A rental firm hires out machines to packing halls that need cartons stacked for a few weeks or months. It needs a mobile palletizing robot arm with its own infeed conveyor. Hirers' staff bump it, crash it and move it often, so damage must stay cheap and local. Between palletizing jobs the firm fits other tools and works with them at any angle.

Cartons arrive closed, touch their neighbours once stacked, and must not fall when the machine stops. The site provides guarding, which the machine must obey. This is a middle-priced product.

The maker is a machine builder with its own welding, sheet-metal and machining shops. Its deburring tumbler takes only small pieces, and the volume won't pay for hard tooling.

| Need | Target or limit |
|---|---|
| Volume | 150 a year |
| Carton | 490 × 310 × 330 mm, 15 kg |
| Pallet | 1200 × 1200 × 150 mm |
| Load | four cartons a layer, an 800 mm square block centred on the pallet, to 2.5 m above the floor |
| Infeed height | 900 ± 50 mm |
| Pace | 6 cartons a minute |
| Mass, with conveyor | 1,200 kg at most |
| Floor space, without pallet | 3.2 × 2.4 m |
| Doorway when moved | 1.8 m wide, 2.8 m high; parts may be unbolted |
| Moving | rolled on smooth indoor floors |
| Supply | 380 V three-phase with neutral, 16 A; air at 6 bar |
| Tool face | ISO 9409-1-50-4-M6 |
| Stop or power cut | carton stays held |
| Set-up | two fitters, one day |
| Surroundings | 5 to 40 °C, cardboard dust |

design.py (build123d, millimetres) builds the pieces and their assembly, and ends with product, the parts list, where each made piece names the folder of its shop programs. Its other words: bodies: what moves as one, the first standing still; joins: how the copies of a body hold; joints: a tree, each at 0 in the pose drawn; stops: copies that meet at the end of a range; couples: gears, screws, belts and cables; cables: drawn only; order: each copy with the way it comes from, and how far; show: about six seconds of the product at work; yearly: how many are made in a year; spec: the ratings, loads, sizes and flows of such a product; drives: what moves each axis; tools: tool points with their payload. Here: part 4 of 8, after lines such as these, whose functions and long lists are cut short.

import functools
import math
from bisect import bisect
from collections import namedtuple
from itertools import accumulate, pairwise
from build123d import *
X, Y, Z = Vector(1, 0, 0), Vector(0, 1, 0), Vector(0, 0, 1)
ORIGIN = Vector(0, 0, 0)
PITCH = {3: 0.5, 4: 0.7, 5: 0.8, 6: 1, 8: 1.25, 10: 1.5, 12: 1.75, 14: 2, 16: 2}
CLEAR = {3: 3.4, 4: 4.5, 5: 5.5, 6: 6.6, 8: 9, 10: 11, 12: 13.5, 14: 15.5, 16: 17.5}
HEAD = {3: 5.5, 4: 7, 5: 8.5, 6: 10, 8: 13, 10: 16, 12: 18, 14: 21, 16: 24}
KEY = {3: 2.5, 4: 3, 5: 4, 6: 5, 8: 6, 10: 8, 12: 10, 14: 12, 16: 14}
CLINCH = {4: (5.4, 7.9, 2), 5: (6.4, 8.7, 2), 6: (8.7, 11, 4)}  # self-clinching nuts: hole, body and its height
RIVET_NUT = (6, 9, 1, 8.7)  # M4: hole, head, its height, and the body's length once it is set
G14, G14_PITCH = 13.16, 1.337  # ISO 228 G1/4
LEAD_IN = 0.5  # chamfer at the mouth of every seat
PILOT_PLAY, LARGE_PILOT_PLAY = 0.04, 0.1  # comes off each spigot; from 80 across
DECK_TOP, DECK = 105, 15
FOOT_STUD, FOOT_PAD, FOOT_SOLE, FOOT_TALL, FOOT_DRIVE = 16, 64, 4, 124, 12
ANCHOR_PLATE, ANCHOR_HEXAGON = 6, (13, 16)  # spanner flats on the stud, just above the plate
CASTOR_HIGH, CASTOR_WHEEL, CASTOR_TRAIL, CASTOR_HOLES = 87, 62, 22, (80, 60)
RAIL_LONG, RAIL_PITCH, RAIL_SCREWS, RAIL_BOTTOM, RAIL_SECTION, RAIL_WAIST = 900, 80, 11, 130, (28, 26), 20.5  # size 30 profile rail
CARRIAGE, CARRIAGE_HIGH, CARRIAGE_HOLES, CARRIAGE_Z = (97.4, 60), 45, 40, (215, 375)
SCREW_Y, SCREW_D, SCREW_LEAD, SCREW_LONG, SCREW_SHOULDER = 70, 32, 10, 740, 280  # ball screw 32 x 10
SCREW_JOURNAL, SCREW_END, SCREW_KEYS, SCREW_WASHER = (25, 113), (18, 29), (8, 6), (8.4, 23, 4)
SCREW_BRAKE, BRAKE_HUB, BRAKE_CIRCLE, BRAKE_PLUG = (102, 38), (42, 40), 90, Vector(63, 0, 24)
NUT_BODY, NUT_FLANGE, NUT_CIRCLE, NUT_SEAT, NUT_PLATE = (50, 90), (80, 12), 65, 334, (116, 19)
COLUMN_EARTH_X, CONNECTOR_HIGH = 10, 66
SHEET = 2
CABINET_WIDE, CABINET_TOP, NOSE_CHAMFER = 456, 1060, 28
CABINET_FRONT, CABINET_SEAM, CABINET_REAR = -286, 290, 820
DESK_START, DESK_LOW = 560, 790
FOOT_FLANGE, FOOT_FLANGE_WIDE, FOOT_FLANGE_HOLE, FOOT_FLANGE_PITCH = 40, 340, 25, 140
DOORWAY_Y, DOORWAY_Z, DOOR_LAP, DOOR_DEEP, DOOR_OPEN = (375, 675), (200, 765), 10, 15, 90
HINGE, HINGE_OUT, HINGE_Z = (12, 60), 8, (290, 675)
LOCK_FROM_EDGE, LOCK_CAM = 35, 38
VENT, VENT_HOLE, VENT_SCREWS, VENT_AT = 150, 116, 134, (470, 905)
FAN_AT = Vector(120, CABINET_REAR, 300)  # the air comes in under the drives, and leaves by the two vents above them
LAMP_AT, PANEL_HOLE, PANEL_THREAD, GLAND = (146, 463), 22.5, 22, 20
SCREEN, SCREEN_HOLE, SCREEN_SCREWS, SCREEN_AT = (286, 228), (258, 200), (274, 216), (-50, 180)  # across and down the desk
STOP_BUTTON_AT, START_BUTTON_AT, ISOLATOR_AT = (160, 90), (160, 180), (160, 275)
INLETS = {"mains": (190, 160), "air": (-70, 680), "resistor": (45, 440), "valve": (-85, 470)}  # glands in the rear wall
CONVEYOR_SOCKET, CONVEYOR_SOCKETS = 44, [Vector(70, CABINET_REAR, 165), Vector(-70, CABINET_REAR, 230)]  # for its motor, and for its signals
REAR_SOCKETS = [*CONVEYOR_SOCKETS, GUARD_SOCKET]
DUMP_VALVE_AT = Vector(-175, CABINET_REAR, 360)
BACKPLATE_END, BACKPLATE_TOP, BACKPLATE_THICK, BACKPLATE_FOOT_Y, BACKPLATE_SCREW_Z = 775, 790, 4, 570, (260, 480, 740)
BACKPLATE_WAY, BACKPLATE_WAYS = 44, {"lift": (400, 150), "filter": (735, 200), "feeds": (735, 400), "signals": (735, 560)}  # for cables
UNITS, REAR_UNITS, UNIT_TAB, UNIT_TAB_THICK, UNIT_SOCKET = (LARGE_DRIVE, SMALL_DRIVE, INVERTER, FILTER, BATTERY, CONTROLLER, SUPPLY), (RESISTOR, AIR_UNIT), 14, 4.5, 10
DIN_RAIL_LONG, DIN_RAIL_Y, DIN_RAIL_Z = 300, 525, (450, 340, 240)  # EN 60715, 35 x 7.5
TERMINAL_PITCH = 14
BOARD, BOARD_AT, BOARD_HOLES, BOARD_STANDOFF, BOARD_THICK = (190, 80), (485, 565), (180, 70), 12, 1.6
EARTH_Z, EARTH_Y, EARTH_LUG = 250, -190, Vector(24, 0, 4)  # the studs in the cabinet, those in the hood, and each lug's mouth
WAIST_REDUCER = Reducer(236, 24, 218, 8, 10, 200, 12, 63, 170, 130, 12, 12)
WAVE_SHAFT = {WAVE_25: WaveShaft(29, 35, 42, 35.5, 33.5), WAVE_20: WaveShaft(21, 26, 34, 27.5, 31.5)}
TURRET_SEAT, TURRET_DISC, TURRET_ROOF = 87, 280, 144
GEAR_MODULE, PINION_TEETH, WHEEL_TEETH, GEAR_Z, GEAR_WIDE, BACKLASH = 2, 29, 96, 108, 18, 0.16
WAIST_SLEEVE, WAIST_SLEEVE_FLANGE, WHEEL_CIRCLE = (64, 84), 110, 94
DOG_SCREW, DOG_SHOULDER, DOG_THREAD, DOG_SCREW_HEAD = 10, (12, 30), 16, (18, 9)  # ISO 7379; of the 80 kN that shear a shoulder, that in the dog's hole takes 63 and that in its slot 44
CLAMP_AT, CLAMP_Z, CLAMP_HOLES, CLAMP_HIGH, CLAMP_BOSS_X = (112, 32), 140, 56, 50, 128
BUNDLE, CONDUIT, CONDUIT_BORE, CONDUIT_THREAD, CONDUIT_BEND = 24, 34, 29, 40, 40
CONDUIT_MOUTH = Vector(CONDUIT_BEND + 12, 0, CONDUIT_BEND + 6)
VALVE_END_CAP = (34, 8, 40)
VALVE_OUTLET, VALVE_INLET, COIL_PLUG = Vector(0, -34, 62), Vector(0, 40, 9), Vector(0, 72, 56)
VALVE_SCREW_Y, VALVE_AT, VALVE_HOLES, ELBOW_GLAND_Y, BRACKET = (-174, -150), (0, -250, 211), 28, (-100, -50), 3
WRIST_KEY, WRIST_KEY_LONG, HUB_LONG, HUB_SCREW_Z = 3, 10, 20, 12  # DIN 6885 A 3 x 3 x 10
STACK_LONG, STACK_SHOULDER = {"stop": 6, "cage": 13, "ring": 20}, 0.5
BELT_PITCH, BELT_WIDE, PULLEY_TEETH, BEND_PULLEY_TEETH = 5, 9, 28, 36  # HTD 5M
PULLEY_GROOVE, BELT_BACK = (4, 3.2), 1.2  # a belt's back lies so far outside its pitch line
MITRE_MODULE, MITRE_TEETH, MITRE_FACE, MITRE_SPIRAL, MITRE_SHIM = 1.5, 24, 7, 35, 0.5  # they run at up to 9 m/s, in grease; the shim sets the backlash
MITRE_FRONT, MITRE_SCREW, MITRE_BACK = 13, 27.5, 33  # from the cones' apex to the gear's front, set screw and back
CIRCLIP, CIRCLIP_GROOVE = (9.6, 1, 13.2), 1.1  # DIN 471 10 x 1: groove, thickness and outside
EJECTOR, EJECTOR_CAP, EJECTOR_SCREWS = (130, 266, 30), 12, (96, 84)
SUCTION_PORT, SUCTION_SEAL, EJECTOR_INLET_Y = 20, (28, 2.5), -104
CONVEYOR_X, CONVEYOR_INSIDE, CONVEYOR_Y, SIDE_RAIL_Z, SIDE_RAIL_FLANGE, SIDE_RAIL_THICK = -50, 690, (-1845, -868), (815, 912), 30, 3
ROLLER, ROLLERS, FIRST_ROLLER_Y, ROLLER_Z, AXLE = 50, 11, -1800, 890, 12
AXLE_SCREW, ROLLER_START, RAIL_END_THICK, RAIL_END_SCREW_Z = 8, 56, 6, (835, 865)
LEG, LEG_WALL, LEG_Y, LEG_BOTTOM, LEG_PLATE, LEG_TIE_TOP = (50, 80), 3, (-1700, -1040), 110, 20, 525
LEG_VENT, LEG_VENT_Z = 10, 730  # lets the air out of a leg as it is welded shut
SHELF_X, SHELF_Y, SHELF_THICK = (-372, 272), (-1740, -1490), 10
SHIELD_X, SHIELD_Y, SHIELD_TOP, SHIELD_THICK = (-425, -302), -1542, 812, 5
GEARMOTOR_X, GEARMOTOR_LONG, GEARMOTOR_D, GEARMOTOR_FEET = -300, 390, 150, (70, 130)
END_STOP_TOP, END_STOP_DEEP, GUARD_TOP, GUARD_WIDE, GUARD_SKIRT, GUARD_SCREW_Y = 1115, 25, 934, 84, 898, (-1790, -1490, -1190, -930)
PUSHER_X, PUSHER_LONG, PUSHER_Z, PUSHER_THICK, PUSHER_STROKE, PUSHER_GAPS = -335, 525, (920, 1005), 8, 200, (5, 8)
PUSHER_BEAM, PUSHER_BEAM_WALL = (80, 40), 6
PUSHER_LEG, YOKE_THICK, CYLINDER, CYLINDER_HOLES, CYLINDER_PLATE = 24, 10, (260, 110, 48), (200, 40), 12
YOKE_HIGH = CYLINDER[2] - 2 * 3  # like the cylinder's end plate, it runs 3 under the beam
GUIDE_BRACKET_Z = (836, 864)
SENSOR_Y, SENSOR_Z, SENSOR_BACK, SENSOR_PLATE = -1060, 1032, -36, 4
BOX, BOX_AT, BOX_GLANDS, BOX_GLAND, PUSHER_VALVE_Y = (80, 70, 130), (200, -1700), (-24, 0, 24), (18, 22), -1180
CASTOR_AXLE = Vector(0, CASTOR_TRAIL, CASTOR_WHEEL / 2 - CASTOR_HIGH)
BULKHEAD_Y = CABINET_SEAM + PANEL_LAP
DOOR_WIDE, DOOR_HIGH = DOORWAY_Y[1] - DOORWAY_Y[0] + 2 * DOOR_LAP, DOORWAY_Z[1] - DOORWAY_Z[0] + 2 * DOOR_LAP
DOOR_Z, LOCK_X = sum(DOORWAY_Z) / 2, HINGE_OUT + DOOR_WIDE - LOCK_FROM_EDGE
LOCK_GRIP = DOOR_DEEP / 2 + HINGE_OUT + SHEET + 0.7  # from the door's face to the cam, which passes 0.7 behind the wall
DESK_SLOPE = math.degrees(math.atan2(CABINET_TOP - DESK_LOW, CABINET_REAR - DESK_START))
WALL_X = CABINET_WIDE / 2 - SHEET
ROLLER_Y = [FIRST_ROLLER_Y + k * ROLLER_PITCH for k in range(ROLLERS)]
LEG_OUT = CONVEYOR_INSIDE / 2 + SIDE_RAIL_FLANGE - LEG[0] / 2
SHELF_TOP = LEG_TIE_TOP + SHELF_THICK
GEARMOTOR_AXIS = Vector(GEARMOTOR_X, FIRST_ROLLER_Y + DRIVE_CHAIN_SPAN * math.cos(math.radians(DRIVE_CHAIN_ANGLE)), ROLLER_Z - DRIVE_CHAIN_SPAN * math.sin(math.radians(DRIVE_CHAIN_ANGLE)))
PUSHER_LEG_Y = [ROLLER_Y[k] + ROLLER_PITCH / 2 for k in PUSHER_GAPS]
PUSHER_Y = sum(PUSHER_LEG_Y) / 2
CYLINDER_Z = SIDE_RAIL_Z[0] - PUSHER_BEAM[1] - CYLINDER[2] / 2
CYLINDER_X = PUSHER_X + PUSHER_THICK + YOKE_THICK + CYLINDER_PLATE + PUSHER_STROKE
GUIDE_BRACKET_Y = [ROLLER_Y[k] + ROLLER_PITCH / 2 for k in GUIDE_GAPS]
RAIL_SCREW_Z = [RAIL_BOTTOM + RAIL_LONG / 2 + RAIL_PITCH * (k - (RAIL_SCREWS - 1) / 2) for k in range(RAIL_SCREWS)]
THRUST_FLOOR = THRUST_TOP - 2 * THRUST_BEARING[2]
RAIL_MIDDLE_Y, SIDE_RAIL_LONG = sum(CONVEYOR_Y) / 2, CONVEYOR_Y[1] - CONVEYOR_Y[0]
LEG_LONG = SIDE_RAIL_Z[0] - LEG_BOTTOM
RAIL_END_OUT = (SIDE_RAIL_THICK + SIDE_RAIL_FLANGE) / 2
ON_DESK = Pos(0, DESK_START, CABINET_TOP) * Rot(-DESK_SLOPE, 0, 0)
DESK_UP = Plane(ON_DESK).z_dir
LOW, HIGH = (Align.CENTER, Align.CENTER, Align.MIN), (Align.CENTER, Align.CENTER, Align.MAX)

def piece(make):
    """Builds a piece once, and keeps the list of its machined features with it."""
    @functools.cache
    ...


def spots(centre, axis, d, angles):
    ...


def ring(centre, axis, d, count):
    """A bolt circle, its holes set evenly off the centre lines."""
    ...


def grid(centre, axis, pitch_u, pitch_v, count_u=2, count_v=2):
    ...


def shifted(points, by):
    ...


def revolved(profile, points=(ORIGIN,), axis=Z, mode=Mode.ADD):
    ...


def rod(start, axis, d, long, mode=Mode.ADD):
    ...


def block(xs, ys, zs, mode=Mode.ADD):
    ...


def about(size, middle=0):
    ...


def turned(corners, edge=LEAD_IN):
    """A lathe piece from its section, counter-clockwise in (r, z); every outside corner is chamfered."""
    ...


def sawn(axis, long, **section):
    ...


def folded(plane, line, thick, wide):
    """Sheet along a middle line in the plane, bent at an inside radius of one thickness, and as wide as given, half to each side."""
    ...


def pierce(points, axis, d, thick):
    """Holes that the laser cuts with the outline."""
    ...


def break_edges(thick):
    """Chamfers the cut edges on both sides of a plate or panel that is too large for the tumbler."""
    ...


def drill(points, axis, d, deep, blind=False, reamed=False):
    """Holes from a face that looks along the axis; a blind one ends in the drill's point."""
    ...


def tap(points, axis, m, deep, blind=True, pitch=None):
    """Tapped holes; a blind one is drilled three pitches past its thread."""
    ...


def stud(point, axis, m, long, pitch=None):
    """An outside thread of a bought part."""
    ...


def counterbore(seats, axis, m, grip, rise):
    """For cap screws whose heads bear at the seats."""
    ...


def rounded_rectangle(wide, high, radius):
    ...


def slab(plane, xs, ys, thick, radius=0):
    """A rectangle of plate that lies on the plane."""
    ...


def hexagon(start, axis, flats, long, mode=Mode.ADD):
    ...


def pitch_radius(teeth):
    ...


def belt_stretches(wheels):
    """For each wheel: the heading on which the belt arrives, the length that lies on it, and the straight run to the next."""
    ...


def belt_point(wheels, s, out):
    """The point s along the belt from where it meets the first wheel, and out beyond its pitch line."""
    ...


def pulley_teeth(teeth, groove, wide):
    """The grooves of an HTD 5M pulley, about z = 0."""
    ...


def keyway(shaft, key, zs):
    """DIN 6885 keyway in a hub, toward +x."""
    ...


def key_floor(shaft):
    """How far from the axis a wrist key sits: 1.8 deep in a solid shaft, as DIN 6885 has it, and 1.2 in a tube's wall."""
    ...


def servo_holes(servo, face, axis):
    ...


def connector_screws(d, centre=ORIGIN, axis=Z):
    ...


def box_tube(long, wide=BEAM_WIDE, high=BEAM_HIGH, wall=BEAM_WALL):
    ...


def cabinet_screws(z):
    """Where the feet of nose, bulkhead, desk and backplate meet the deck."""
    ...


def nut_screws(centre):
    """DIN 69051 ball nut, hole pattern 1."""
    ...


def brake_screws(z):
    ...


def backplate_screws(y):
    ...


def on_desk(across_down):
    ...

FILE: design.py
def rear_wall_nuts():
    """For the fan, the dump valve, the sockets and the units that hang outside."""
    return [*grid(FAN_AT, Y, VENT_SCREWS, VENT_SCREWS), *grid(DUMP_VALVE_AT, Y, VALVE_HOLES, 0, 2, 1),
            *[p for centre in REAR_SOCKETS for p in connector_screws(CONVEYOR_SOCKET, centre, Y)], *[p for unit in REAR_UNITS for p in unit_screws(unit)]]


@piece
def make_desk():
    """Roof, sloping desk and rear wall in one."""
    half, rear = SHEET / 2, CABINET_REAR - SHEET / 2
    knees = [half * math.tan(math.radians(angle / 2)) for angle in (DESK_SLOPE, 90 - DESK_SLOPE)]
    with BuildPart() as desk:
        folded(Plane.YZ, [(BULKHEAD_Y + 1, CABINET_TOP - half), (DESK_START - knees[0], CABINET_TOP - half), (rear, DESK_LOW - knees[1]), (rear, DECK_TOP + half),
                          (rear + FOOT_FLANGE, DECK_TOP + half)], SHEET, 2 * WALL_X)
        pierce(cabinet_screws(DECK_TOP + SHEET)["desk"], Z, CLEAR[8], SHEET)
        pierce([(*LAMP_AT, CABINET_TOP)], Z, PANEL_HOLE, SHEET)
        pierce([(x, CABINET_REAR, z) for x, z in INLETS.values()], Y, GLAND + 0.5, SHEET)
        pierce([on_desk(p) for p in (STOP_BUTTON_AT, START_BUTTON_AT, ISOLATOR_AT)], DESK_UP, PANEL_HOLE, SHEET)
        extrude(ON_DESK * Pos(*SCREEN_AT, 1) * rounded_rectangle(*SCREEN_HOLE, 6), SHEET + 2, dir=-DESK_UP, mode=Mode.SUBTRACT)
        drill([on_desk(p) for p in grid(SCREEN_AT, Z, *SCREEN_SCREWS)], DESK_UP, CLINCH[4][0], SHEET)
        pierce([FAN_AT], Y, VENT_HOLE, SHEET)
        pierce(REAR_SOCKETS, Y, CONVEYOR_SOCKET, SHEET)
        drill(rear_wall_nuts(), Y, CLINCH[4][0], SHEET)
        break_edges(SHEET)
    return desk.part


@piece
def make_door():
    """A shallow tray; the hinge's axis is z, and the face looks along +y."""
    face, lip, notch = (DOOR_DEEP - SHEET) / 2, -DOOR_DEEP / 2, 5
    near, far, high = HINGE_OUT + SHEET / 2, HINGE_OUT + DOOR_WIDE - SHEET / 2, (DOOR_HIGH - SHEET) / 2
    with BuildPart() as door:
        folded(Plane.XY, [(near, lip), (near, face), (far, face), (far, lip)], SHEET, DOOR_HIGH - 2 * notch)
        folded(Plane.YZ.offset((near + far) / 2), [(lip, -high), (face, -high), (face, high), (lip, high)], SHEET, DOOR_WIDE - 2 * notch)
        pierce([(LOCK_X, DOOR_DEEP / 2, 0)], Y, PANEL_HOLE, SHEET)
        break_edges(SHEET)
    return door.part


def unit_seats(unit):
    """On a face of the backplate, or outside on the rear wall."""
    return [Vector(along, CABINET_REAR, z) if unit.looks.Y else Vector(unit.looks.X * BACKPLATE_THICK / 2, along, z) for along, z in unit.places]


def unit_screws(unit, out=0):
    """One screw in the tab above each unit and one in the tab below."""
    return [p for seat in unit_seats(unit) for p in grid(seat + unit.looks * out, unit.looks, 0, unit.high + UNIT_TAB, 1, 2)]


def din_screws(x):
    return [p for z in DIN_RAIL_Z for p in grid((x, DIN_RAIL_Y, z), X, DIN_RAIL_LONG - 20, 0, 2, 1)]


@piece
def make_backplate():
    thick, face = BACKPLATE_THICK, BACKPLATE_THICK / 2
    bottom = DECK_TOP + 2 * thick + 1
    with BuildPart() as plate:
        folded(Plane.XY.offset((bottom + BACKPLATE_TOP) / 2), [(-FOOT_FLANGE, BULKHEAD_Y + face), (0, BULKHEAD_Y + face), (0, BACKPLATE_END)], thick, BACKPLATE_TOP - bottom)
        folded(Plane.XZ.offset(-BACKPLATE_FOOT_Y), [(0, bottom + 10), (0, DECK_TOP + face), (-FOOT_FLANGE, DECK_TOP + face)], thick, FOOT_FLANGE_WIDE)
        pierce(cabinet_screws(DECK_TOP + thick)["backplate"], Z, CLEAR[8], thick)
        pierce(backplate_screws(BULKHEAD_Y + thick), Y, CLEAR[5], thick)
        pierce([(face, y, z) for y, z in BACKPLATE_WAYS.values()], X, BACKPLATE_WAY, thick)
        tap([Vector(face, p.Y, p.Z) for unit in UNITS for p in unit_screws(unit)] + din_screws(face), X, 4, thick, blind=False)
        drill(grid((face, *BOARD_AT), X, *BOARD_HOLES), X, 4.2, thick)  # for clinch standoffs
    return plate.part


@piece
def make_brake_board():
    with BuildPart() as board:
        slab(Plane.XY, about(BOARD[0]), about(BOARD[1]), BOARD_THICK)
        pierce(grid(Z * BOARD_THICK, Z, *BOARD_HOLES), Z, 3.2, BOARD_THICK)
    return board.part


# ======== Conveyor


def side_rail(side):
    """A channel with its web's inner face on x = 0 and its flanges toward side."""
    half, thick = SIDE_RAIL_THICK / 2, SIDE_RAIL_THICK
    low, high, tip = SIDE_RAIL_Z[0] + half, SIDE_RAIL_Z[1] - half, side * SIDE_RAIL_FLANGE
    folded(Plane.XZ.offset(-RAIL_MIDDLE_Y), [(tip, low), (side * half, low), (side * half, high), (tip, high)], thick, SIDE_RAIL_LONG)
    pierce([(side * thick, y, ROLLER_Z) for y in ROLLER_Y], X * side, CLEAR[AXLE_SCREW], thick)


def guard_screws(x, z):
    return [Vector(x - SIDE_RAIL_FLANGE + 10, y, z) for y in GUARD_SCREW_Y]


def sensor_screws(x, z):
    return grid((x - SIDE_RAIL_FLANGE + 10, SENSOR_Y, z), Z, 0, 24, 1, 2)


@piece
def make_left_rail():
    with BuildPart() as rail:
        side_rail(-1)
        drill(guard_screws(0, SIDE_RAIL_Z[1]) + sensor_screws(0, SIDE_RAIL_Z[1]), Z, CLINCH[5][0], SIDE_RAIL_THICK)
        break_edges(SIDE_RAIL_THICK)
    return rail.part


@piece
def make_right_rail():
    with BuildPart() as rail:
        side_rail(1)
        drill([(SIDE_RAIL_THICK, y, z) for y in GUIDE_BRACKET_Y for z in GUIDE_BRACKET_Z], X, CLINCH[6][0], SIDE_RAIL_THICK)
        break_edges(SIDE_RAIL_THICK)
    return rail.part


def rail_plate(thick):
    """It fills the channel's end."""
    slab(Plane.XZ, about(SIDE_RAIL_FLANGE - SIDE_RAIL_THICK), (SIDE_RAIL_Z[0] + SIDE_RAIL_THICK, SIDE_RAIL_Z[1] - SIDE_RAIL_THICK), thick, SIDE_RAIL_THICK + 0.5)


@piece
def make_rail_end():
    with BuildPart() as end:
        rail_plate(RAIL_END_THICK)
        pierce([Z * z for z in RAIL_END_SCREW_Z], Y, CLEAR[6], RAIL_END_THICK)
    return end.part


@piece
def make_rail_cap():
    with BuildPart() as cap:
        rail_plate(SIDE_RAIL_THICK)
    return cap.part


@piece
def make_conveyor_leg():
    with BuildPart() as leg:
        sawn(Z, LEG_LONG, w=LEG[0], h=LEG[1], wall=LEG_WALL)
        drill([(-LEG[0] / 2, 0, LEG_VENT_Z - LEG_BOTTOM - LEG_LONG / 2)], -X, LEG_VENT, LEG_WALL)
    return leg.part


@piece
def make_leg_cap():
    """Sunk flush into the leg's upper end."""
    with BuildPart() as cap:
        slab(Plane.XY, about(LEG[0] - 2 * LEG_WALL - 0.2), about(LEG[1] - 2 * LEG_WALL - 0.2), LEG_WALL, LEG_WALL)
    return cap.part


@piece
def make_leg_plate():
    with BuildPart() as plate:
        slab(Plane.XY, about(LEG[0]), about(LEG[1]), LEG_PLATE, 2 * LEG_WALL)
        tap([Z * LEG_PLATE], Z, FOOT_STUD, LEG_PLATE, blind=False)
    return plate.part


@piece
def make_cross_tie():
    return box_tube(2 * LEG_OUT - LEG[0], *LEG, LEG_WALL)


def pusher_valve_screws(x, y, z):
    return grid((x, y, z), X, 0, VALVE_HOLES, 1, 2)


@piece
def make_side_tie():
    with BuildPart() as tie:
        sawn(Y, LEG_Y[1] - LEG_Y[0] - LEG[1], w=LEG[1], h=LEG[0], wall=LEG_WALL)
        drill(pusher_valve_screws(LEG[0] / 2, PUSHER_VALVE_Y - sum(LEG_Y) / 2, 0), X, RIVET_NUT[0], LEG_WALL)
    return tie.part


def gearmotor_screws(z):
    return grid((GEARMOTOR_X + 50, GEARMOTOR_AXIS.Y, z), Z, *GEARMOTOR_FEET)


def shield_screws(z):
    return grid(((SHELF_X[0] + SHIELD_X[1]) / 2, SHIELD_Y + 24, z), Z, 44, 0, 2, 1)


def box_screws(z):
    return grid((*BOX_AT, z), Z, BOX[0] + 16, 0, 2, 1)


@piece
def make_motor_shelf():
    with BuildPart() as shelf:
        slab(Plane.XY, SHELF_X, SHELF_Y, SHELF_THICK, 5)
        tap(gearmotor_screws(SHELF_THICK), Z, 8, SHELF_THICK, blind=False)
        tap(shield_screws(SHELF_THICK) + box_screws(SHELF_THICK), Z, 5, SHELF_THICK, blind=False)
        break_edges(SHELF_THICK)
    return shelf.part


@piece
def make_chain_shield():
    foot = SHELF_TOP + SHIELD_THICK / 2
    with BuildPart() as shield:
        folded(Plane.YZ.offset(sum(SHIELD_X) / 2), [(SHIELD_Y, SHIELD_TOP), (SHIELD_Y, foot), (SHIELD_Y + 38, foot)], SHIELD_THICK, SHIELD_X[1] - SHIELD_X[0])
        pierce(shield_screws(SHELF_TOP + SHIELD_THICK), Z, CLEAR[5], SHIELD_THICK)
    return shield.part


@piece
def make_chain_guard():
    """x runs from the left rail's web; the skirt is scalloped round the rollers."""
    half, skirt = SHEET / 2, GUARD_WIDE - SIDE_RAIL_FLANGE - SHEET / 2
    foot, top = SIDE_RAIL_Z[1] + half, GUARD_TOP - half
    with BuildPart() as guard:
        folded(Plane.XZ.offset(-RAIL_MIDDLE_Y), [(-SIDE_RAIL_FLANGE, foot), (-4, foot), (-4, top), (skirt, top), (skirt, GUARD_SKIRT)], SHEET, SIDE_RAIL_LONG - 4)
        pierce([(skirt + half, y, ROLLER_Z) for y in ROLLER_Y], X, ROLLER + 8, SHEET)
        pierce(guard_screws(0, foot + half) + sensor_screws(0, foot + half), Z, CLEAR[5], SHEET)
        break_edges(SHEET)
    return guard.part


@piece
def make_guard_end():
    """Closes the chain guard in front of the first sprocket."""
    wide = GUARD_WIDE - SIDE_RAIL_FLANGE
    with BuildPart() as end:
        slab(Plane.XZ, (0.5, wide), (GUARD_TOP - wide, GUARD_TOP), SHEET, 2 * SHEET)
    return end.part


@piece
def make_sensor_bracket():
    """x runs from the left rail's web."""
    foot, thick = SIDE_RAIL_Z[1] + SHEET + SENSOR_PLATE / 2, SENSOR_PLATE
    with BuildPart() as bracket:
        folded(Plane.XZ.offset(-SENSOR_Y), [(-10, foot), (SENSOR_BACK, foot), (SENSOR_BACK, SENSOR_Z + 20)], thick, 42)
        pierce(sensor_screws(0, foot + thick / 2), Z, CLEAR[5], thick)
        pierce([(SENSOR_BACK + thick / 2, SENSOR_Y, SENSOR_Z)], X, 18.5, thick)
    return bracket.part


def end_stop_screws(y):
    return [Vector(CONVEYOR_X + s * (CONVEYOR_INSIDE / 2 + RAIL_END_OUT), y, z) for s in (-1, 1) for z in RAIL_END_SCREW_Z]


@piece
def make_end_stop():
    thick, wide = SIDE_RAIL_THICK, CONVEYOR_INSIDE + 2 * SIDE_RAIL_FLANGE + 12
    face, lip, top = CONVEYOR_Y[1] + thick / 2, CONVEYOR_Y[1] + END_STOP_DEEP, END_STOP_TOP - thick / 2
    left, right = about(wide - thick, CONVEYOR_X)
    zs = (SIDE_RAIL_Z[0], END_STOP_TOP - 2 * thick - 1)
    with BuildPart() as stop:
        folded(Plane.XY.offset(sum(zs) / 2), [(left, lip), (left, face), (right, face), (right, lip)], thick, zs[1] - zs[0])
        folded(Plane.YZ.offset(CONVEYOR_X), [(face, zs[1] - 10), (face, top), (lip, top)], thick, wide - 4 * thick - 2)
        drill(end_stop_screws(CONVEYOR_Y[1]), -Y, CLINCH[6][0], thick)
        break_edges(thick)
    return stop.part


def cylinder_screws(z):
    return grid((CYLINDER_X + CYLINDER[0] / 2, PUSHER_Y, z), Z, *CYLINDER_HOLES)


@piece
def make_pusher_beam():
    with BuildPart() as beam:
        sawn(X, CONVEYOR_INSIDE + 2 * SIDE_RAIL_FLANGE, w=PUSHER_BEAM[0], h=PUSHER_BEAM[1], wall=PUSHER_BEAM_WALL)
        tap(shifted(cylinder_screws(-PUSHER_BEAM[1] / 2), Vector(-CONVEYOR_X, -PUSHER_Y, 0)), -Z, 6, PUSHER_BEAM_WALL, blind=False)
    return beam.part


def pusher_screws(x):
    return [p for y in PUSHER_LEG_Y for p in grid((x, y, CYLINDER_Z), X, 0, 24, 1, 2)]


def yoke_screws(x):
    return grid((x, PUSHER_Y, CYLINDER_Z), X, 44, 24)


@piece
def make_pusher():
    """Its two legs reach down between the rollers; the sensor's beam passes over it."""
    high, foot = PUSHER_Z[1] - PUSHER_Z[0], CYLINDER_Z - CYLINDER[2] / 2
    with BuildPart() as pusher:
        with BuildSketch(Plane.YZ):
            with Locations((PUSHER_Y, sum(PUSHER_Z) / 2)):
                Rectangle(PUSHER_LONG, high)
            with Locations(*[(y, foot) for y in PUSHER_LEG_Y]):
                Rectangle(PUSHER_LEG, PUSHER_Z[0] - foot + 1, align=(Align.CENTER, Align.MIN))
            fillet(vertices(), 5)
            with Locations(*[(PUSHER_Y + dy, sum(PUSHER_Z) / 2) for dy in (-45, 135)]):
                RectangleRounded(125, high - 36, 12, mode=Mode.SUBTRACT)
        extrude(amount=PUSHER_THICK)
        tap(pusher_screws(PUSHER_THICK), X, 6, PUSHER_THICK, blind=False)
        break_edges(PUSHER_THICK)
    return pusher.part


@piece
def make_pusher_yoke():
    with BuildPart() as yoke:
        slab(Plane.YZ, about(PUSHER_LEG_Y[1] - PUSHER_LEG_Y[0] + PUSHER_LEG, PUSHER_Y), about(YOKE_HIGH, CYLINDER_Z), YOKE_THICK, 5)
        drill(pusher_screws(YOKE_THICK) + yoke_screws(YOKE_THICK), X, CLEAR[6], YOKE_THICK)
    return yoke.part


# ======== Bought parts: fasteners, bearings and seals


def shank(m, long):
    tip = min(0.6 * PITCH[m], 0.6)
    revolved([(0, -long), (m / 2 - tip, -long), (m / 2, tip - long), (m / 2, 0), (0, 0)])


def screw_heads(points, axis, m):
    """Those of a bought unit's own screws."""
    for p in points:
        rod(p, axis, HEAD[m], m / 2)
        hexagon(p + axis * (m / 2), -axis, KEY[m], m / 2, Mode.SUBTRACT)


@piece
def make_screw(standard, m, long):
    """ISO 4762 cap screw, ISO 7380 button screw, ISO 4017 hexagon bolt or ISO 4026 set screw."""
    with BuildPart() as screw:
        shank(m, long)
        if standard == "ISO4762":
            revolved([(0, 0), (HEAD[m] / 2, 0), (HEAD[m] / 2, 0.9 * m), (HEAD[m] / 2 - 0.09 * m, m), (0, m)])
            hexagon(Z * m, -Z, KEY[m], 0.55 * m, Mode.SUBTRACT)
        elif standard == "ISO7380":
            rim, high = (1.9 if m < 6 else 1.75) * m / 2, 0.55 * m
            revolved([(0, 0), (rim, 0), (rim, 0.15 * high), (0.9 * rim, 0.42 * high), (0.7 * rim, 0.75 * high), (0.44 * rim, high), (0, high)])
            hexagon(Z * high, -Z, KEY[m] * 0.8, 0.6 * high, Mode.SUBTRACT)
        elif standard == "ISO4017":
            hexagon(ORIGIN, Z, HEAD[m], 0.66 * m)
        else:
            hexagon(ORIGIN, -Z, m / 2, m / 2, Mode.SUBTRACT)
    return screw.part


@piece
def make_shoulder_screw():
    """ISO 7379; its shoulder is ground to h8."""
    (d, long), (head, high) = DOG_SHOULDER, DOG_SCREW_HEAD
    with BuildPart() as screw:
        turned([(0, -long), (d / 2 - 0.01, -long), (d / 2 - 0.01, 0), (head / 2, 0), (head / 2, high), (0, high)])
        stud(Z * -long, -Z, DOG_SCREW, DOG_THREAD)
        hexagon(Z * high, -Z, 6, 5, Mode.SUBTRACT)
    return screw.part


@piece
def make_circlip():
    """DIN 471, as it sits in its groove, open toward +y; its lugs are left off"""
    groove, thick, outside = CIRCLIP
    with BuildPart() as clip:
        revolved([(groove / 2, 0), (outside / 2, 0), (outside / 2, thick), (groove / 2, thick)])
        block(about(2), (0, outside), (0, thick), Mode.SUBTRACT)
    return clip.part


@piece
def make_nut(m, flats, high, pitch=None):
    with BuildPart() as nut:
        hexagon(ORIGIN, Z, flats, high)
        tap([Z * high], Z, m, high, blind=False, pitch=pitch)
    return nut.part


@piece
def make_ring(inside, outside, long):
    """A washer, a bush, a bearing's ring or, with no bore, a plug."""
    with BuildPart() as part:
        revolved([(inside / 2, 0), (outside / 2, 0), (outside / 2, long), (inside / 2, long)])
    return part.part


@piece
def make_dowel(d, long):
    with BuildPart() as pin:
        turned([(0, 0), (d / 2, 0), (d / 2, long), (0, long)], 0.6)
    return pin.part


@piece
def make_key():
    """DIN 6885 A, along x on the floor of its seat."""
    with BuildPart() as key:
        with BuildSketch():
            SlotOverall(WRIST_KEY_LONG - 0.1, WRIST_KEY - 0.01)
        extrude(amount=WRIST_KEY)
    return key.part


@piece
def make_needle_cage(inside, outside):
    """The ring that its needles sweep, about its middle"""
    with BuildPart() as cage:
        Cylinder(outside / 2, STACK_LONG["cage"])
        Cylinder(inside / 2 + 0.03, STACK_LONG["cage"], mode=Mode.SUBTRACT)
    return cage.part


@piece
def make_standoff():
    with BuildPart() as standoff:
        rod(ORIGIN, Z, 4.2, BOARD_STANDOFF)
        tap([Z * BOARD_STANDOFF], Z, 3, BOARD_STANDOFF, blind=False)
    return standoff.part


@piece
def make_clinch_nut(m):
    shank, outside, high = CLINCH[m]
    with BuildPart() as nut:
        rod(ORIGIN, Z, outside, high)
        rod(ORIGIN, -Z, shank, 0.9)
        tap([Z * high], Z, m, high + 0.9, blind=False)
    return nut.part


@piece
def make_cable_bush(hole, wall, grips=0):
    """Its barb snaps behind the wall; one that grips a harness has a split collar for a cable tie."""
    r, back = hole / 2 - 0.1, -wall - 0.3
    collar = [(grips / 2 + 2, 2), (grips / 2 + 2, 10), (grips / 2 + 0.2, 10), (grips / 2 + 0.2, 0)] if grips else [(r, 2)]
    with BuildPart() as bush:
        revolved([(r - 1.5, back - 4), (r - 0.4, back - 4), (r + 0.7, back), (r, back), (r, 0), (r + 3, 0), (r + 3, 2), *collar, (r - 1.5, 0)])
    return bush.part


@piece
def make_rivet_nut():
    """The collar that folds out behind the wall is left out"""
    hole, head, high, long = RIVET_NUT
    with BuildPart() as nut:
        revolved([(0, -long), (hole / 2, -long), (hole / 2, 0), (head / 2, 0), (head / 2, high), (0, high)])
        rod(Z * high, -Z, 4.7, long + high - 4.5, Mode.SUBTRACT)
        tap([Z * -long], -Z, 4, 4.5, blind=False)
    return nut.part


@piece
def make_earth_bolt():
    """An M6 bolt; its toothed washer and its ring lug, which looks along +x, are one with it"""
    with BuildPart() as earth:
        stud(ORIGIN, -Z, 6, 9)
        rod(ORIGIN, Z, 12, 3)
        hexagon(Z * 3, Z, 10, 4)
        block((0, 12), about(5), (1, 2))
        rod(EARTH_LUG, -X, 6, 13)
    return earth.part


@piece
def make_earth_stud():
    """An M6 weld stud; its ring lug, which looks along +x, and its toothed nut are one with it"""
    with BuildPart() as earth:
        rod(ORIGIN, Z, 6, 14)
        rod(ORIGIN, Z, 7.5, 1)
        rod(Z * 1, Z, 12, 2)
        hexagon(Z * 3, Z, 10, 6)
        block((0, 12), about(5), (1, 2))
        rod(EARTH_LUG, -X, 6, 13)
    return earth.part


@piece
def make_lip_seal(shaft, outside, wide):
    """DIN 3760 type A, open toward the grease at +z."""
    r, room = shaft / 2, (outside - shaft) / 2
    section = [(0.25, 0), (0.93, 0), (1, 0.1), (1, 1), (0.76, 1), (0.72, 0.28), (0.35, 0.28), (0.35, 0.95), (0.2, 0.95), (0, 0.72), (0.2, 0.28)]
    with BuildPart() as seal:
        revolved([(r + a * room, b * wide) for a, b in section])
    return seal.part


@piece
def make_o_ring(inside, cord):
    with BuildPart() as o_ring:
        Torus((inside + cord) / 2, cord / 2)
    return o_ring.part


@piece
def make_grease_plug():
    """DIN 908, M10 x 1."""
    with BuildPart() as plug:
        stud(ORIGIN, -Z, 10, 8, pitch=1)
        rod(ORIGIN, Z, 14, 3)
        hexagon(Z * 3, -Z, 5, 5, Mode.SUBTRACT)
    return plug.part


@piece
def make_buffer(d, high, m):
    with BuildPart() as buffer:
        turned([(0, 0), (d / 2, 0), (d / 2, high), (0, high)], 2)
        stud(ORIGIN, -Z, m, 1.75 * m)
    return buffer.part


# ======== Bought parts: servos and reducers


def shaft_key(d, key, zs):
    """DIN 6885 parallel key, toward +x."""
    block((0, d / 2 + 0.4 * key), about(key - 0.02), zs)


def servo_steps(s):
    """Where the stator ends and where the brake ends."""
    return round(0.68 * s.long), round(0.86 * s.long)


def servo_outline(s):
    """A square whose corners are cut back for the flange's screws."""
    with BuildSketch() as outline:
        Rectangle(s.frame - 2, s.frame - 2)
        Rectangle(*[s.circle - HEAD[s.screw] - 4] * 2, rotation=45, mode=Mode.INTERSECT)
    return outline.sketch


@piece
def make_servo_stator(s):
    """The flange seats on z = 0 and the shaft looks down."""
    end, side = servo_steps(s)[0], s.frame / 2 - 1
    with BuildPart() as stator:
        with BuildSketch(Plane.XY.offset(s.flange)):
            add(servo_outline(s))
            if s.frame > 100:
                with PolarLocations(side, 4):  # two groups of fins on each side
                    with GridLocations(0, s.frame / 4.5, 1, 2):
                        with GridLocations(0, s.frame / 18, 1, 3):
                            Rectangle(6, s.frame / 36, mode=Mode.SUBTRACT)
        extrude(amount=end - s.flange)
        extrude(rounded_rectangle(s.frame, s.frame, 0.12 * s.frame), s.flange)
        rod(ORIGIN, -Z, s.pilot - PILOT_PLAY, 3)
        rod(Z * -3, Z, s.shaft + 0.1, end + 3, Mode.SUBTRACT)
        rod(Z * 20, Z, 0.46 * s.frame + 1, end - 36, Mode.SUBTRACT)
        if s.frame > 100:
            drill(servo_holes(s, Z * s.flange, Z), Z, CLEAR[s.screw], s.flange)
            block(about(44), (side - 3, side + 24), (end - 56, end - 8))
        else:
            tap(servo_holes(s, ORIGIN, -Z), -Z, s.screw, s.flange, blind=False)
    return stator.part


@piece
def make_servo_rotor(s):
    end = servo_steps(s)[0]
    with BuildPart() as rotor:
        rod(Z * -s.shaft_long, Z, s.shaft, s.shaft_long + end + 12)
        rod(Z * 22, Z, 0.46 * s.frame, end - 40)
        shaft_key(s.shaft, s.key, (3 - s.shaft_long, -10))
        if s.frame > 100:
            tap([Z * -s.shaft_long], -Z, 8, 18)
    return rotor.part


@piece
def make_servo_brake(s):
    start, end = servo_steps(s)
    with BuildPart() as brake:
        extrude(Plane.XY.offset(start) * servo_outline(s), end - start)
        chamfer(brake.faces().sort_by(Axis.Z)[-1].edges(), s.frame / 50)
        rod(Z * start, Z, s.shaft + 0.1, end - start, Mode.SUBTRACT)
        if s.frame > 100:
            screw_heads(ring(Z * end, Z, 0.82 * s.frame, 4), Z, 5)
    return brake.part


def servo_plugs(s):
    """The mouth of the power plug and of the encoder plug, each with the way it looks."""
    if s.frame > 100:
        return (Vector(0, s.frame / 2 + 12, servo_steps(s)[0] + 36), Z), (Vector(70, 0, s.long - 15), X)
    return (Vector(-10, 0, s.long + 8), Z), (Vector(10, 0, s.long + 8), Z)


@piece
def make_servo_encoder(s):
    start, cap = servo_steps(s)[1], min(40, 0.43 * s.frame)
    with BuildPart() as encoder:
        turned([(0, start), (cap, start), (cap, s.long), (0, s.long)], 2)
        for mouth, way in servo_plugs(s)[s.frame > 100:]:
            rod(mouth, -way, 18 if s.frame > 100 else 12, 34 if s.frame > 100 else 10)
        if s.frame > 100:
            screw_heads(ring(Z * s.long, Z, 1.6 * cap, 4), Z, 3)
    return encoder.part


@piece
def make_servo_plug(s):
    """The metal plug on the terminal box of a large servo."""
    mouth, way = servo_plugs(s)[0]
    with BuildPart() as shell:
        revolved([(0, 0), (8, 0), (10, 4), (10, 44), (0, 44)], [mouth], -way)
        hexagon(mouth - way * 30, -way, 21, 10)
    return shell.part


def spigot_seal(r):
    """The O-ring on a reducer's spigot: its bore, its cord and its height."""
    cord = 3 if r.body > 100 else 2
    return round(r.body - 1.6 * cord), cord, -6


@piece
def make_reducer_case(r, top):
    spigot, inside, (bottom, cord, z) = (r.body - (LARGE_PILOT_PLAY if r.body > 120 else PILOT_PLAY)) / 2, r.out / 2 + 0.05, spigot_seal(r)
    groove = [(spigot, z - 0.7 * cord), (bottom / 2, z - 0.7 * cord), (bottom / 2, z + 0.7 * cord), (spigot, z + 0.7 * cord)]
    with BuildPart() as case:
        turned([(inside, -r.deep), (spigot, -r.deep), *groove, (spigot, 0), (r.flange / 2, 0), (r.flange / 2, r.thick), (spigot, r.thick), (spigot, top), (inside, top)], 0.2)
        drill(ring(Z * r.thick, Z, r.circle, r.count), Z, CLEAR[r.screw], r.thick)
    return case.part


def input_collar(d):
    revolved([(d / 2, 5), (d / 2 + 2, 5), (d / 2 + 2, 9), (d / 2, 9)])


@piece
def make_reducer_output(r, inside):
    recess = inside / 2 + 2.5
    with BuildPart() as output:
        turned([(inside / 2 + 0.05, 12 - r.deep), ((r.out - PILOT_PLAY) / 2, 12 - r.deep), ((r.out - PILOT_PLAY) / 2, r.out_z), (recess, r.out_z), (recess, r.out_z - 2), (inside / 2 + 0.05, r.out_z - 2)], 0.3)
        rod(Z * 4.95, Z, inside + 4.1, 4.1, Mode.SUBTRACT)
        tap(ring(Z * r.out_z, Z, r.out_circle, r.out_count), Z, r.out_screw, 2 * r.out_screw)
    return output.part


@piece
def make_input_sleeve(d, s, motor_z):
    """The input gear of a cycloidal reducer, keyed on the motor's shaft and drawn onto it by one screw."""
    mouth, floor = motor_z + 3.5, motor_z + s.shaft_long
    with BuildPart() as sleeve:
        turned([(s.shaft / 2, mouth), (d / 2, mouth), (d / 2, 12), (8, 12), (8, floor + 10), (CLEAR[8] / 2, floor + 10), (CLEAR[8] / 2, floor), (s.shaft / 2, floor)])
        input_collar(d)
        keyway(s.shaft, s.key, (mouth, floor))
    return sleeve.part


@piece
def make_waist_input():
    """The hollow input of the J1 reducer, with the flange for the centre gear."""
    inside, outside, face = WAIST_SLEEVE[0] / 2, WAIST_SLEEVE[1] / 2, TURRET_SEAT - GEAR_Z - 3
    rim = (WAIST_SLEEVE_FLANGE - PILOT_PLAY) / 2
    with BuildPart() as sleeve:
        turned([(inside, face), (rim, face), (rim, face + 11), (outside, face + 11), (outside, WAIST_REDUCER.out_z - 4), (inside, WAIST_REDUCER.out_z - 4)], 0.3)
        input_collar(WAIST_SLEEVE[1])
        tap(ring(Z * face, -Z, WHEEL_CIRCLE, 8), -Z, 6, 11, blind=False)
    return sleeve.part

@piece
def make_wave_generator(r):
    w = WAVE_SHAFT[r]
    end = (w.end - PILOT_PLAY) / 2
    with BuildPart() as generator:
        turned([(w.bore / 2, -w.long), (end, -w.long), (end, 14 - w.long), (w.d / 2, 14 - w.long), (w.d / 2, r.out_z - 3), (w.bore / 2, r.out_z - 3)], 0.2)
        input_collar(w.d)
        tap(spots(Z * -w.long, -Z, w.circle, range(0, 360, 60)), -Z, 3, 8)
    return generator.part


# ======== Bought parts: belts, pulleys, mitre gears, screw and rails


@piece
def make_belt(drive, wide):
    """HTD 5M round the first pulley at the origin and the second on +x."""
    stretches = belt_stretches(drive.wheels)
    starts = [0, *accumulate(wrap + straight for _, wrap, straight in stretches)]
    with BuildPart() as belt:
        with BuildSketch():
            for out, mode in ((BELT_BACK, Mode.ADD), (-0.55, Mode.SUBTRACT)):
                with BuildLine():
                    for start, (_, wrap, straight) in zip(starts, stretches):
                        points = [belt_point(drive.wheels, start + s, out) for s in (0, wrap / 2, wrap, wrap + straight)]
                        ThreePointArc(*points[:3])
                        Line(*points[2:])
                make_face(mode=mode)
            with Locations(*[belt_point(drive.wheels, (k + 0.5) * BELT_PITCH, -1.12) for k in range(drive.teeth)]):
                Circle(1.45)
        extrude(amount=wide / 2, both=True)
    return belt.part


def set_screw_hole(z, m, shaft, outside):
    """From -y to the bore."""
    tap([(0, -outside, z)], -Y, m, outside - shaft / 2 + 1, blind=False)


def hub_bore(shaft, key, zs):
    """With a lead-in at each end. The wrist's small keys lie toward -y, under the set screw; the others toward +x."""
    r, (low, high) = shaft / 2, zs
    revolved([(0, low), (r + LEAD_IN, low), (r, low + LEAD_IN), (r, high - LEAD_IN), (r + LEAD_IN, high), (0, high)], mode=Mode.SUBTRACT)
    if key == WRIST_KEY:
        block(about(key), (0, -key_floor(shaft) - key - 0.2), zs, Mode.SUBTRACT)
    else:
        keyway(shaft, key, zs)


@piece
def make_pulley(teeth, groove, shaft, wide, hub, key, flanged):
    """About the belt's middle; a hub stands toward +z and takes the set screw. One pulley of each pair has no flanges, so that the belt slides onto it."""
    tip, half, flange = pitch_radius(teeth) - 0.57, wide / 2 + 1.5, 0.9 * flanged
    with BuildPart() as pulley:
        rod(Z * -half, Z, 2 * tip, 2 * half)
        pulley_teeth(teeth, groove, 2 * (half - flange))
        for side in (-1, 1) * flanged:
            rod(Z * (side * half), Z * -side, 2 * tip + 6, flange)
        if hub:
            rod(Z * half, Z, shaft + 14, hub - half)
        hub_bore(shaft, key, (-half, hub or half))
        set_screw_hole(hub and hub - 3, 6 if wide > BELT_WIDE else 4, shaft, shaft / 2 + 7 if hub else tip)
    return pulley.part


@piece
def make_mitre_gear(shaft, hand):
    """Spiral teeth, of the right (1) or the left hand (-1). The cones' apex is the origin and the hub looks up."""
    m, r, hub, back = MITRE_MODULE, MITRE_MODULE * MITRE_TEETH / 2, shaft / 2 + 7.5, MITRE_BACK - MITRE_SHIM
    pitch, out = Vector(r, 0, r), Vector(1, 0, -1).normalized()
    small = 1 - MITRE_FACE / pitch.length
    tip, root = pitch + out * m, pitch - out * (1.5 * m)
    flank = [(1.4 * m, 1.45 * m), (0, 0.84 * m), (-0.6 * m, 0.66 * m), (-1.25 * m, 0.5 * m)]
    gap = [pitch + out * up + Y * (side * half) for side in (1, -1) for up, half in flank[::side]]
    twist = lambda size: hand * math.degrees(math.sqrt(2) * math.tan(math.radians(MITRE_SPIRAL)) * math.log(size))
    with BuildPart() as gear:
        revolved([(0, root.Z * small), (root.X * small, root.Z * small), (tip.X * small, tip.Z * small), (tip.X, tip.Z), (root.X, root.Z), (hub, root.Z + 1), (hub, back), (0, back)])
        with PolarLocations(0, MITRE_TEETH, start_angle=180 / MITRE_TEETH * (hand > 0)):
            add(Solid.make_loft([Wire.make_polygon([(p * size).rotate(Axis.Z, twist(size)) for p in gap]) for size in (small - 0.03, (small + 1) / 2, 1.03)]), mode=Mode.SUBTRACT)
        hub_bore(shaft, WRIST_KEY, (root.Z * small, back))
        set_screw_hole(MITRE_SCREW, 4, shaft, hub)
    return gear.part


@piece
def make_ball_screw():
    """From its shoulder."""
    (journal, journal_long), (end, end_long) = SCREW_JOURNAL, SCREW_END
    seats = SCREW_SHOULDER - THRUST_FLOOR
    with BuildPart() as screw:
        rod(ORIGIN, Z, SCREW_D, SCREW_LONG)
        rod(ORIGIN, -Z, journal, seats)
        stud(Z * -seats, -Z, journal, journal_long - seats, pitch=1.5)
        rod(Z * -journal_long, -Z, end, end_long)
        shaft_key(journal, SCREW_KEYS[0], (4 - BRAKE_HUB[1], -4))
        shaft_key(end, SCREW_KEYS[1], (3 - journal_long - end_long, -journal_long - 1))
        tap([Z * (-journal_long - end_long)], -Z, 8, 20)
    return screw.part


@piece
def make_ball_nut():
    with BuildPart() as nut:
        with BuildSketch():
            Circle(NUT_FLANGE[0] / 2)
            Rectangle(NUT_FLANGE[0], 62, mode=Mode.INTERSECT)
        extrude(amount=-NUT_FLANGE[1])
        rod(ORIGIN, Z, NUT_BODY[0] - PILOT_PLAY, NUT_BODY[1] - NUT_FLANGE[1])
        rod(Z * -NUT_FLANGE[1], Z, SCREW_D + 0.1, NUT_BODY[1], Mode.SUBTRACT)
        drill(nut_screws(ORIGIN), Z, CLEAR[8], NUT_FLANGE[1])
    return nut.part


@piece
def make_screw_brake():
    """Springs close it and the coil opens it; the lead leaves along +x."""
    (d, high), inside = SCREW_BRAKE, BRAKE_HUB[0] / 2 + 0.25
    with BuildPart() as brake:
        turned([(inside, 0), (d / 2, 0), (d / 2, high), (inside, high)], 1)
        rod(BRAKE_PLUG, -X, 12, BRAKE_PLUG.X - d / 2 + 1)
        drill(brake_screws(high), Z, CLEAR[5], high)
    return brake.part


@piece
def make_brake_hub():
    """The splines that carry the friction disc are left out"""
    (d, high), inside = BRAKE_HUB, SCREW_JOURNAL[0] / 2
    with BuildPart() as hub:
        turned([(inside, 0), (d / 2, 0), (d / 2, high), (inside, high)])
        keyway(SCREW_JOURNAL[0], SCREW_KEYS[0], (0, high))
    return hub.part


@piece
def make_lock_nut():
    """KMK 5, with its locking insert."""
    with BuildPart() as nut:
        revolved([(0, 0), (16, 0), (19, 2), (19, 9), (0, 9)])
        with PolarLocations(19, 4):
            Box(4, 5, 20, mode=Mode.SUBTRACT)
        tap([Z * 9], Z, SCREW_JOURNAL[0], 9, blind=False, pitch=1.5)
    return nut.part


def rail_section(play):
    (wide, high), waist = RAIL_SECTION, RAIL_WAIST / 2
    half = [(wide / 2, 0), (wide / 2, 7), (waist, 11), (waist, 16), (wide / 2, 20), (wide / 2, high)]
    return Face(Wire.make_polygon([(0, s * (y + play), z + play * (z > 18) - play * (z == 20) * 2) for s in (1, -1) for y, z in half[::s]]))


@piece
def make_profile_rail():
    """Size 30: it lies along x on z = 0."""
    with BuildPart() as rail:
        extrude(rail_section(0), RAIL_LONG / 2, dir=X, both=True)
        counterbore(grid(Z * 14, Z, RAIL_PITCH, 0, len(RAIL_SCREW_Z), 1), Z, 8, 14, RAIL_SECTION[1] - 14)
    return rail.part


@piece
def make_carriage():
    with BuildPart() as carriage:
        block(about(CARRIAGE[0]), about(CARRIAGE[1] - 2), (6, CARRIAGE_HIGH - 1))
        block(about(70), about(CARRIAGE[1]), (6, CARRIAGE_HIGH))
        extrude(rail_section(0.04), CARRIAGE[0], dir=X, both=True, mode=Mode.SUBTRACT)
        tap(grid(Z * CARRIAGE_HIGH, Z, CARRIAGE_HOLES, CARRIAGE_HOLES), Z, 8, 10)
    return carriage.part


# ======== Bought parts: base and cabinet


def foot_stud(start):
    """It swivels in its base, and is turned by the hexagon there or by the one on its top."""
    stud(Z * start, Z, FOOT_STUD, FOOT_TALL - FOOT_DRIVE - start)
    hexagon(Z * FOOT_TALL, -Z, FOOT_DRIVE - 1, FOOT_DRIVE)


@piece
def make_levelling_foot():
    with BuildPart() as foot:
        revolved([(0, FOOT_SOLE), (FOOT_PAD / 2, FOOT_SOLE), (FOOT_PAD / 2, FOOT_SOLE + 2), (13, 19), (0, 19)])
        hexagon(Z * 19, Z, 22, 6)
        foot_stud(25)
    return foot.part


@piece
def make_anchor_foot():
    with BuildPart() as foot:
        slab(Plane.XY, about(70), (-90, 40), ANCHOR_PLATE, 6)
        pierce(grid((0, -66, ANCHOR_PLATE), Z, 36, 0, 2, 1), Z, 14, ANCHOR_PLATE)
        hexagon(Z * ANCHOR_PLATE, Z, *ANCHOR_HEXAGON)
        foot_stud(ANCHOR_PLATE + ANCHOR_HEXAGON[1])
    return foot.part


@piece
def make_castor_plate():
    with BuildPart() as plate:
        slab(Plane.XY, about(CASTOR_HOLES[0] + 20), about(CASTOR_HOLES[1] + 20), -5, 8)
        revolved([(0, -5), (0, -19), (12, -19), (12, -16.1), (8, -16.1), (8, -11), (30, -11), (30, -5)])
        drill(grid(ORIGIN, Z, *CASTOR_HOLES), Z, CLEAR[8], 5)
    return plate.part


@piece
def make_castor_fork():
    with BuildPart() as fork:
        revolved([(8.05, -16), (32, -16), (32, -11), (8.05, -11)])
        for side in (-1, 1):
            with BuildSketch(Plane.YZ.offset(side * 19)):
                Polygon((-20, -16), (CASTOR_TRAIL - 10, CASTOR_AXLE.Z - 10), (CASTOR_TRAIL + 11, CASTOR_AXLE.Z - 10), (20, -16), align=None)
            extrude(amount=5, dir=X * side)
        rod(CASTOR_AXLE - X * 27, X, 10, 54)
    return fork.part


@piece
def make_eye_bolt():
    """DIN 580, M12."""
    with BuildPart() as eye:
        stud(ORIGIN, -Z, 12, 20.5)
        revolved([(0, 0), (15, 0), (15, 5), (10, 10), (0, 10)])
        with Locations(Pos(0, 0, 27) * Rot(90, 0, 0)):
            Torus(21, 6)
    return eye.part


@piece
def make_tube_plug(wide, high, wall):
    """Its ribs are drawn flat, as they lie in the tube"""
    with BuildPart() as plug:
        slab(Plane.XY, about(wide), about(high), 3, 2 * wall)
        slab(Plane.XY, about(wide - 2 * wall), about(high - 2 * wall), -15, wall)
    return plug.part


@piece
def make_barrel_sensor(m, long, ahead):
    """It looks along -z, through the bracket, and is set by two nuts; the rear one is one with the barrel"""
    with BuildPart() as sensor:
        stud(ORIGIN, -Z, m, ahead, pitch=1)
        hexagon(ORIGIN, Z, 1.4 * m, 4)
        rod(Z * 4, Z, m - 1, long - ahead - 4)
    return sensor.part


@piece
def make_hinge_half(upper):
    """Drop profile: the lower half has the pin and is welded to the wall, the upper one to the door."""
    r, long, way = HINGE[0] / 2, HINGE[1] / 2, 1 if upper else -1
    with BuildPart() as half:
        with BuildSketch():
            Circle(r)
            Polygon((way * 3, -5), (way * HINGE_OUT, -2), (way * HINGE_OUT, 2), (way * 3, 5), align=None)
        extrude(amount=long, dir=Z * way)
        rod(ORIGIN, Z, 7 + 0.1 * upper, 20 + 2 * upper, Mode.SUBTRACT if upper else Mode.ADD)
    return half.part


@piece
def make_lock_housing():
    with BuildPart() as housing:
        slab(Plane.XY, about(30), (-80, 18), 4, 6)
        stud(ORIGIN, -Z, PANEL_THREAD, LOCK_GRIP - 0.2, pitch=1.5)
        rod(Z * 4, -Z, 12.1, 30, Mode.SUBTRACT)
    return housing.part


@piece
def make_lock_handle():
    back = LOCK_GRIP
    with BuildPart() as handle:
        slab(Plane.XY.offset(4), about(18), (-70, 11), 10, 5)
        rod(Z * 4, -Z, 12, back + 4)
        block(about(8), about(8), (-back, -back - 2.8))
        tap([Z * (-back - 2.8)], -Z, 5, 10)
    return handle.part


@piece
def make_lock_cam():
    with BuildPart() as cam:
        slab(Plane.XY, about(18), (-LOCK_CAM, 9), 3, 4)
        block(about(8.05), about(8.05), (0, 3), Mode.SUBTRACT)
    return cam.part


@piece
def make_vent(fan):
    """A louvred grille with its mat; behind the one low at the rear hangs the fan."""
    with BuildPart() as vent:
        slab(Plane.XY, about(VENT), about(VENT), 6, 5)
        rod(ORIGIN, -Z, VENT_HOLE - 1, 44 if fan else 8)
        rod(Z * -2, -Z, VENT_HOLE - 7, 44, Mode.SUBTRACT)
        if fan:
            rod(Z * -12, -Z, 44, 32)
            with Locations(Z * -28):
                with PolarLocations(38, 7):
                    Box(34, 26, 1.5, rotation=(40, 0, 0))
            block(about(VENT_HOLE - 4), about(5), (-44, -41))
        with GridLocations(0, 10, 1, 11):
            Box(112, 5, 20, rotation=(30, 0, 0), mode=Mode.SUBTRACT)
        drill(grid(Z * 6, Z, VENT_SCREWS, VENT_SCREWS), Z, CLEAR[4], 6)
    return vent.part


@piece
def make_panel_head(profile, bar=0):
    """The outside of a 22 mm panel device; a rotary one has a bar to turn it by."""
    with BuildPart() as head:
        revolved([(0, 0), *profile])
        stud(ORIGIN, -Z, PANEL_THREAD, 12, pitch=1)
        if bar:
            block(about(10), about(bar), (profile[-1][1], profile[-1][1] + 16))
    return head.part


@piece
def make_contact_block(wide, high, deep):
    with BuildPart() as contacts:
        slab(Plane.XY, about(wide), about(high), -deep, 2)
        tap([ORIGIN], Z, PANEL_THREAD, 12, pitch=1)
    return contacts.part


@piece
def make_gland(m, holes):
    """Its insert has a hole, as (x, y, diameter), for each lead."""
    with BuildPart() as gland:
        stud(ORIGIN, -Z, m, 7, pitch=1.5)
        hexagon(ORIGIN, Z, m + 4, 5)
        revolved([(0, 5), (m / 2 + 2, 5), (m / 2 + 2, 19), (m / 2 - 2, 25), (0, 25)])
        for x, y, d in holes:
            rod((x, y, -7), Z, d + 0.2, 32, Mode.SUBTRACT)
    return gland.part


@piece
def make_touch_screen():
    with BuildPart() as screen:
        slab(Plane.XY, about(SCREEN[0]), about(SCREEN[1]), 6, 5)
        slab(Plane.XY, about(SCREEN_HOLE[0] - 2), about(SCREEN_HOLE[1] - 2), -35, 6)
        block(about(222), about(132), (5, 6), Mode.SUBTRACT)
        drill(grid(Z * 6, Z, *SCREEN_SCREWS), Z, CLEAR[4], 6)
    return screen.part


def unit_sockets(wide, high, deep, count):
    """Two to a row, from the top of the face."""
    rows = math.ceil(count / 2)
    return [Vector((k % 2 - 0.5) * wide / 2, ((rows - 1) / 2 - k // 2) * high / rows, deep) for k in range(count)]


@piece
def make_unit(wide, high, deep, sockets):
    """A case with a tab at each end, cooling slots, and sockets down its face."""
    with BuildPart() as case:
        slab(Plane.XY.offset(2), about(wide), about(high), deep - 2, 2)
        slab(Plane.XY, about(24), about(high + 2 * UNIT_TAB), UNIT_TAB_THICK, 3)
        with Locations(Z * (deep / 2)):
            with GridLocations(9, high, int(wide / 11), 2):
                Box(4, 10, 0.5 * deep, mode=Mode.SUBTRACT)
        with Locations(*unit_sockets(wide, high, deep, sockets)):
            Box(wide / 3, 16, UNIT_SOCKET, align=LOW)
        drill(grid(Z * UNIT_TAB_THICK, Z, 0, high + UNIT_TAB, 1, 2), Z, CLEAR[4], UNIT_TAB_THICK)
    return case.part


@piece
def make_din_rail():
    """EN 60715, 35 x 7.5."""
    half = [(13.5, 0), (13.5, 6.5), (17.5, 6.5), (17.5, 7.5), (12.5, 7.5), (12.5, 1)]
    with BuildPart() as rail:
        with BuildSketch(Plane.YZ):
            Polygon(*half, *[(-y, z) for y, z in half[::-1]], align=None)
        extrude(amount=DIN_RAIL_LONG / 2, both=True)
        drill(grid(Z, Z, DIN_RAIL_LONG - 20, 0, 2, 1), Z, CLEAR[4], 1)
    return rail.part


def module_terminals(wide, tall, deep):
    """From the left, the lower and the upper one of each way."""
    return grid(Z * (0.7 * deep), Z, TERMINAL_PITCH, 0.78 * tall, int(wide / (TERMINAL_PITCH + 1)), 2)


@piece
def make_module(wide, tall, deep):
    """It snaps behind the flanges of the DIN rail."""
    high = tall / 2
    half = [(17.55, 7.5), (17.55, 6.5), (17, 6.5), (18, 4), (19.5, 4), (19.5, 7.5), (high, 7.5), (high, 0.7 * deep), (0.55 * high, 0.7 * deep), (0.55 * high, deep)]
    with BuildPart() as case:
        with BuildSketch(Plane.YZ):
            Polygon(*half, *[(-y, z) for y, z in half[::-1]], align=None)
        extrude(amount=wide / 2, both=True)
        drill(module_terminals(wide, tall, deep), Z, 6, 6)
    return case.part


# ======== Bought parts: harness fittings and air


@piece
def make_cable_clamp():
    with BuildPart() as clamp:
        slab(Plane.XY, about(20), about(CLAMP_HOLES + 14), 8, 5)
        block(about(20), about(CONDUIT + 8), (8, CLAMP_HIGH))
        rod((-10, 0, CLAMP_HIGH), X, CONDUIT + 8 - 0.2, 20)
        rod((-10, 0, CLAMP_HIGH), X, CONDUIT + 0.4, 20, Mode.SUBTRACT)
        drill(grid(Z * 8, Z, 0, CLAMP_HOLES, 1, 2), Z, CLEAR[6], 8)
    return clamp.part


def connector_mouth(d):
    return Vector(0.9 * d, 0, CONNECTOR_HIGH)


@piece
def make_connector(d):
    """A flanged socket for a hole of d, with its keyed angle plug on it; the cable leaves along +x."""
    with BuildPart() as connector:
        slab(Plane.XY, about(d + 8), about(d + 8), 4, 5)
        revolved([(0, -8), (d / 2 - 1, -8), (d / 2 - 1, 14), (d / 2 + 1, 14), (d / 2 + 1, 36), (0.4 * d, 38), (0.4 * d, CONNECTOR_HIGH + 0.38 * d), (0, CONNECTOR_HIGH + 0.4 * d)])
        rod(connector_mouth(d), -X, 0.7 * d, 0.9 * d)
        drill(connector_screws(d, Z * 4), Z, CLEAR[4], 4)
    return connector.part


@piece
def make_conduit_elbow():
    """A swept bend, in which the innermost lead keeps three times its diameter; the conduit leaves along +x."""
    bend, collar = Axis((CONDUIT_BEND, 0, 6), Y), CONDUIT_MOUTH.X - CONDUIT_BEND
    with BuildPart() as elbow:
        stud(ORIGIN, -Z, CONDUIT_THREAD, 10, pitch=1.5)
        hexagon(ORIGIN, Z, CONDUIT_THREAD + 6, 6)
        rod(CONDUIT_MOUTH, -X, CONDUIT + 9, collar)
        for d, mode in ((CONDUIT + 2, Mode.ADD), (CONDUIT_BORE, Mode.SUBTRACT)):
            with BuildSketch(Plane.XY.offset(6)):
                Circle(d / 2)
            revolve(axis=bend, revolution_arc=90, mode=mode)
        rod(Z * 6, -Z, CONDUIT_BORE, 16, Mode.SUBTRACT)
        rod(CONDUIT_MOUTH, -X, CONDUIT + 0.4, collar, Mode.SUBTRACT)
    return elbow.part


@piece
def make_valve_body():
    with BuildPart() as valve:
        slab(Plane.XY, about(VALVE_HOLES + 10), about(50), 48, 3)
        slab(Plane.XZ.offset(25), about(VALVE_END_CAP[0]), about(VALVE_END_CAP[2], 24), VALVE_END_CAP[1], 3)
        rod((0, -12, 48), Z, 16, 22)
        rod(VALVE_OUTLET, Y, 15, 22)
        rod(VALVE_INLET, -Y, 15, 15)
        drill(grid(Z * 48, Z, VALVE_HOLES, 0, 2, 1), Z, CLEAR[4], 48)
    return valve.part


@piece
def make_valve_coil():
    with BuildPart() as coil:
        slab(Plane.XY.offset(20), about(28), (25, 62), 56, 3)
        rod(COIL_PLUG, -Y, 14, 10)
    return coil.part


@piece
def make_ejector():
    """Multi-stage, with its suction port and an O-ring groove underneath."""
    wide, long, high = EJECTOR
    with BuildPart() as ejector:
        block(about(wide), about(long - 2 * EJECTOR_CAP), (0, high))
        block(about(wide - 20), about(long), (10, high - 10), Mode.SUBTRACT)
        drill([ORIGIN], -Z, SUCTION_PORT, 10)
        revolved([(SUCTION_SEAL[0] / 2 - 0.4, 0), (SUCTION_SEAL[0] / 2 + 3, 0), (SUCTION_SEAL[0] / 2 + 3, 2), (SUCTION_SEAL[0] / 2 - 0.4, 2)], mode=Mode.SUBTRACT)
        for p in grid(ORIGIN, Z, *EJECTOR_SCREWS):
            rod(p, Z, 16, high)
        drill(grid(Z * high, Z, *EJECTOR_SCREWS), Z, CLEAR[6], high)
        tap([(0, s * EJECTOR_INLET_Y, high) for s in (-1, 1)], Z, G14, 11, blind=False, pitch=G14_PITCH)
    return ejector.part


@piece
def make_ejector_cap():
    with BuildPart() as cap:
        slab(Plane.XZ, about(EJECTOR[0]), (0, EJECTOR[2]), EJECTOR_CAP, 3)
        block(about(EJECTOR[0] - 20), (0, 6), (10, EJECTOR[2] - 10))
    return cap.part


@piece
def make_g14_fitting(d, high):
    """A push-in fitting, a vacuum switch or a cup's spigot: G1/4 toward -z."""
    with BuildPart() as fitting:
        stud(ORIGIN, -Z, G14, 8, pitch=G14_PITCH)
        hexagon(ORIGIN, Z, 17, 6)
        rod(Z * 6, Z, d, high - 6)
        rod(Z * -8, Z, 6, high + 8 if d < 20 else 14, Mode.SUBTRACT)
    return fitting.part
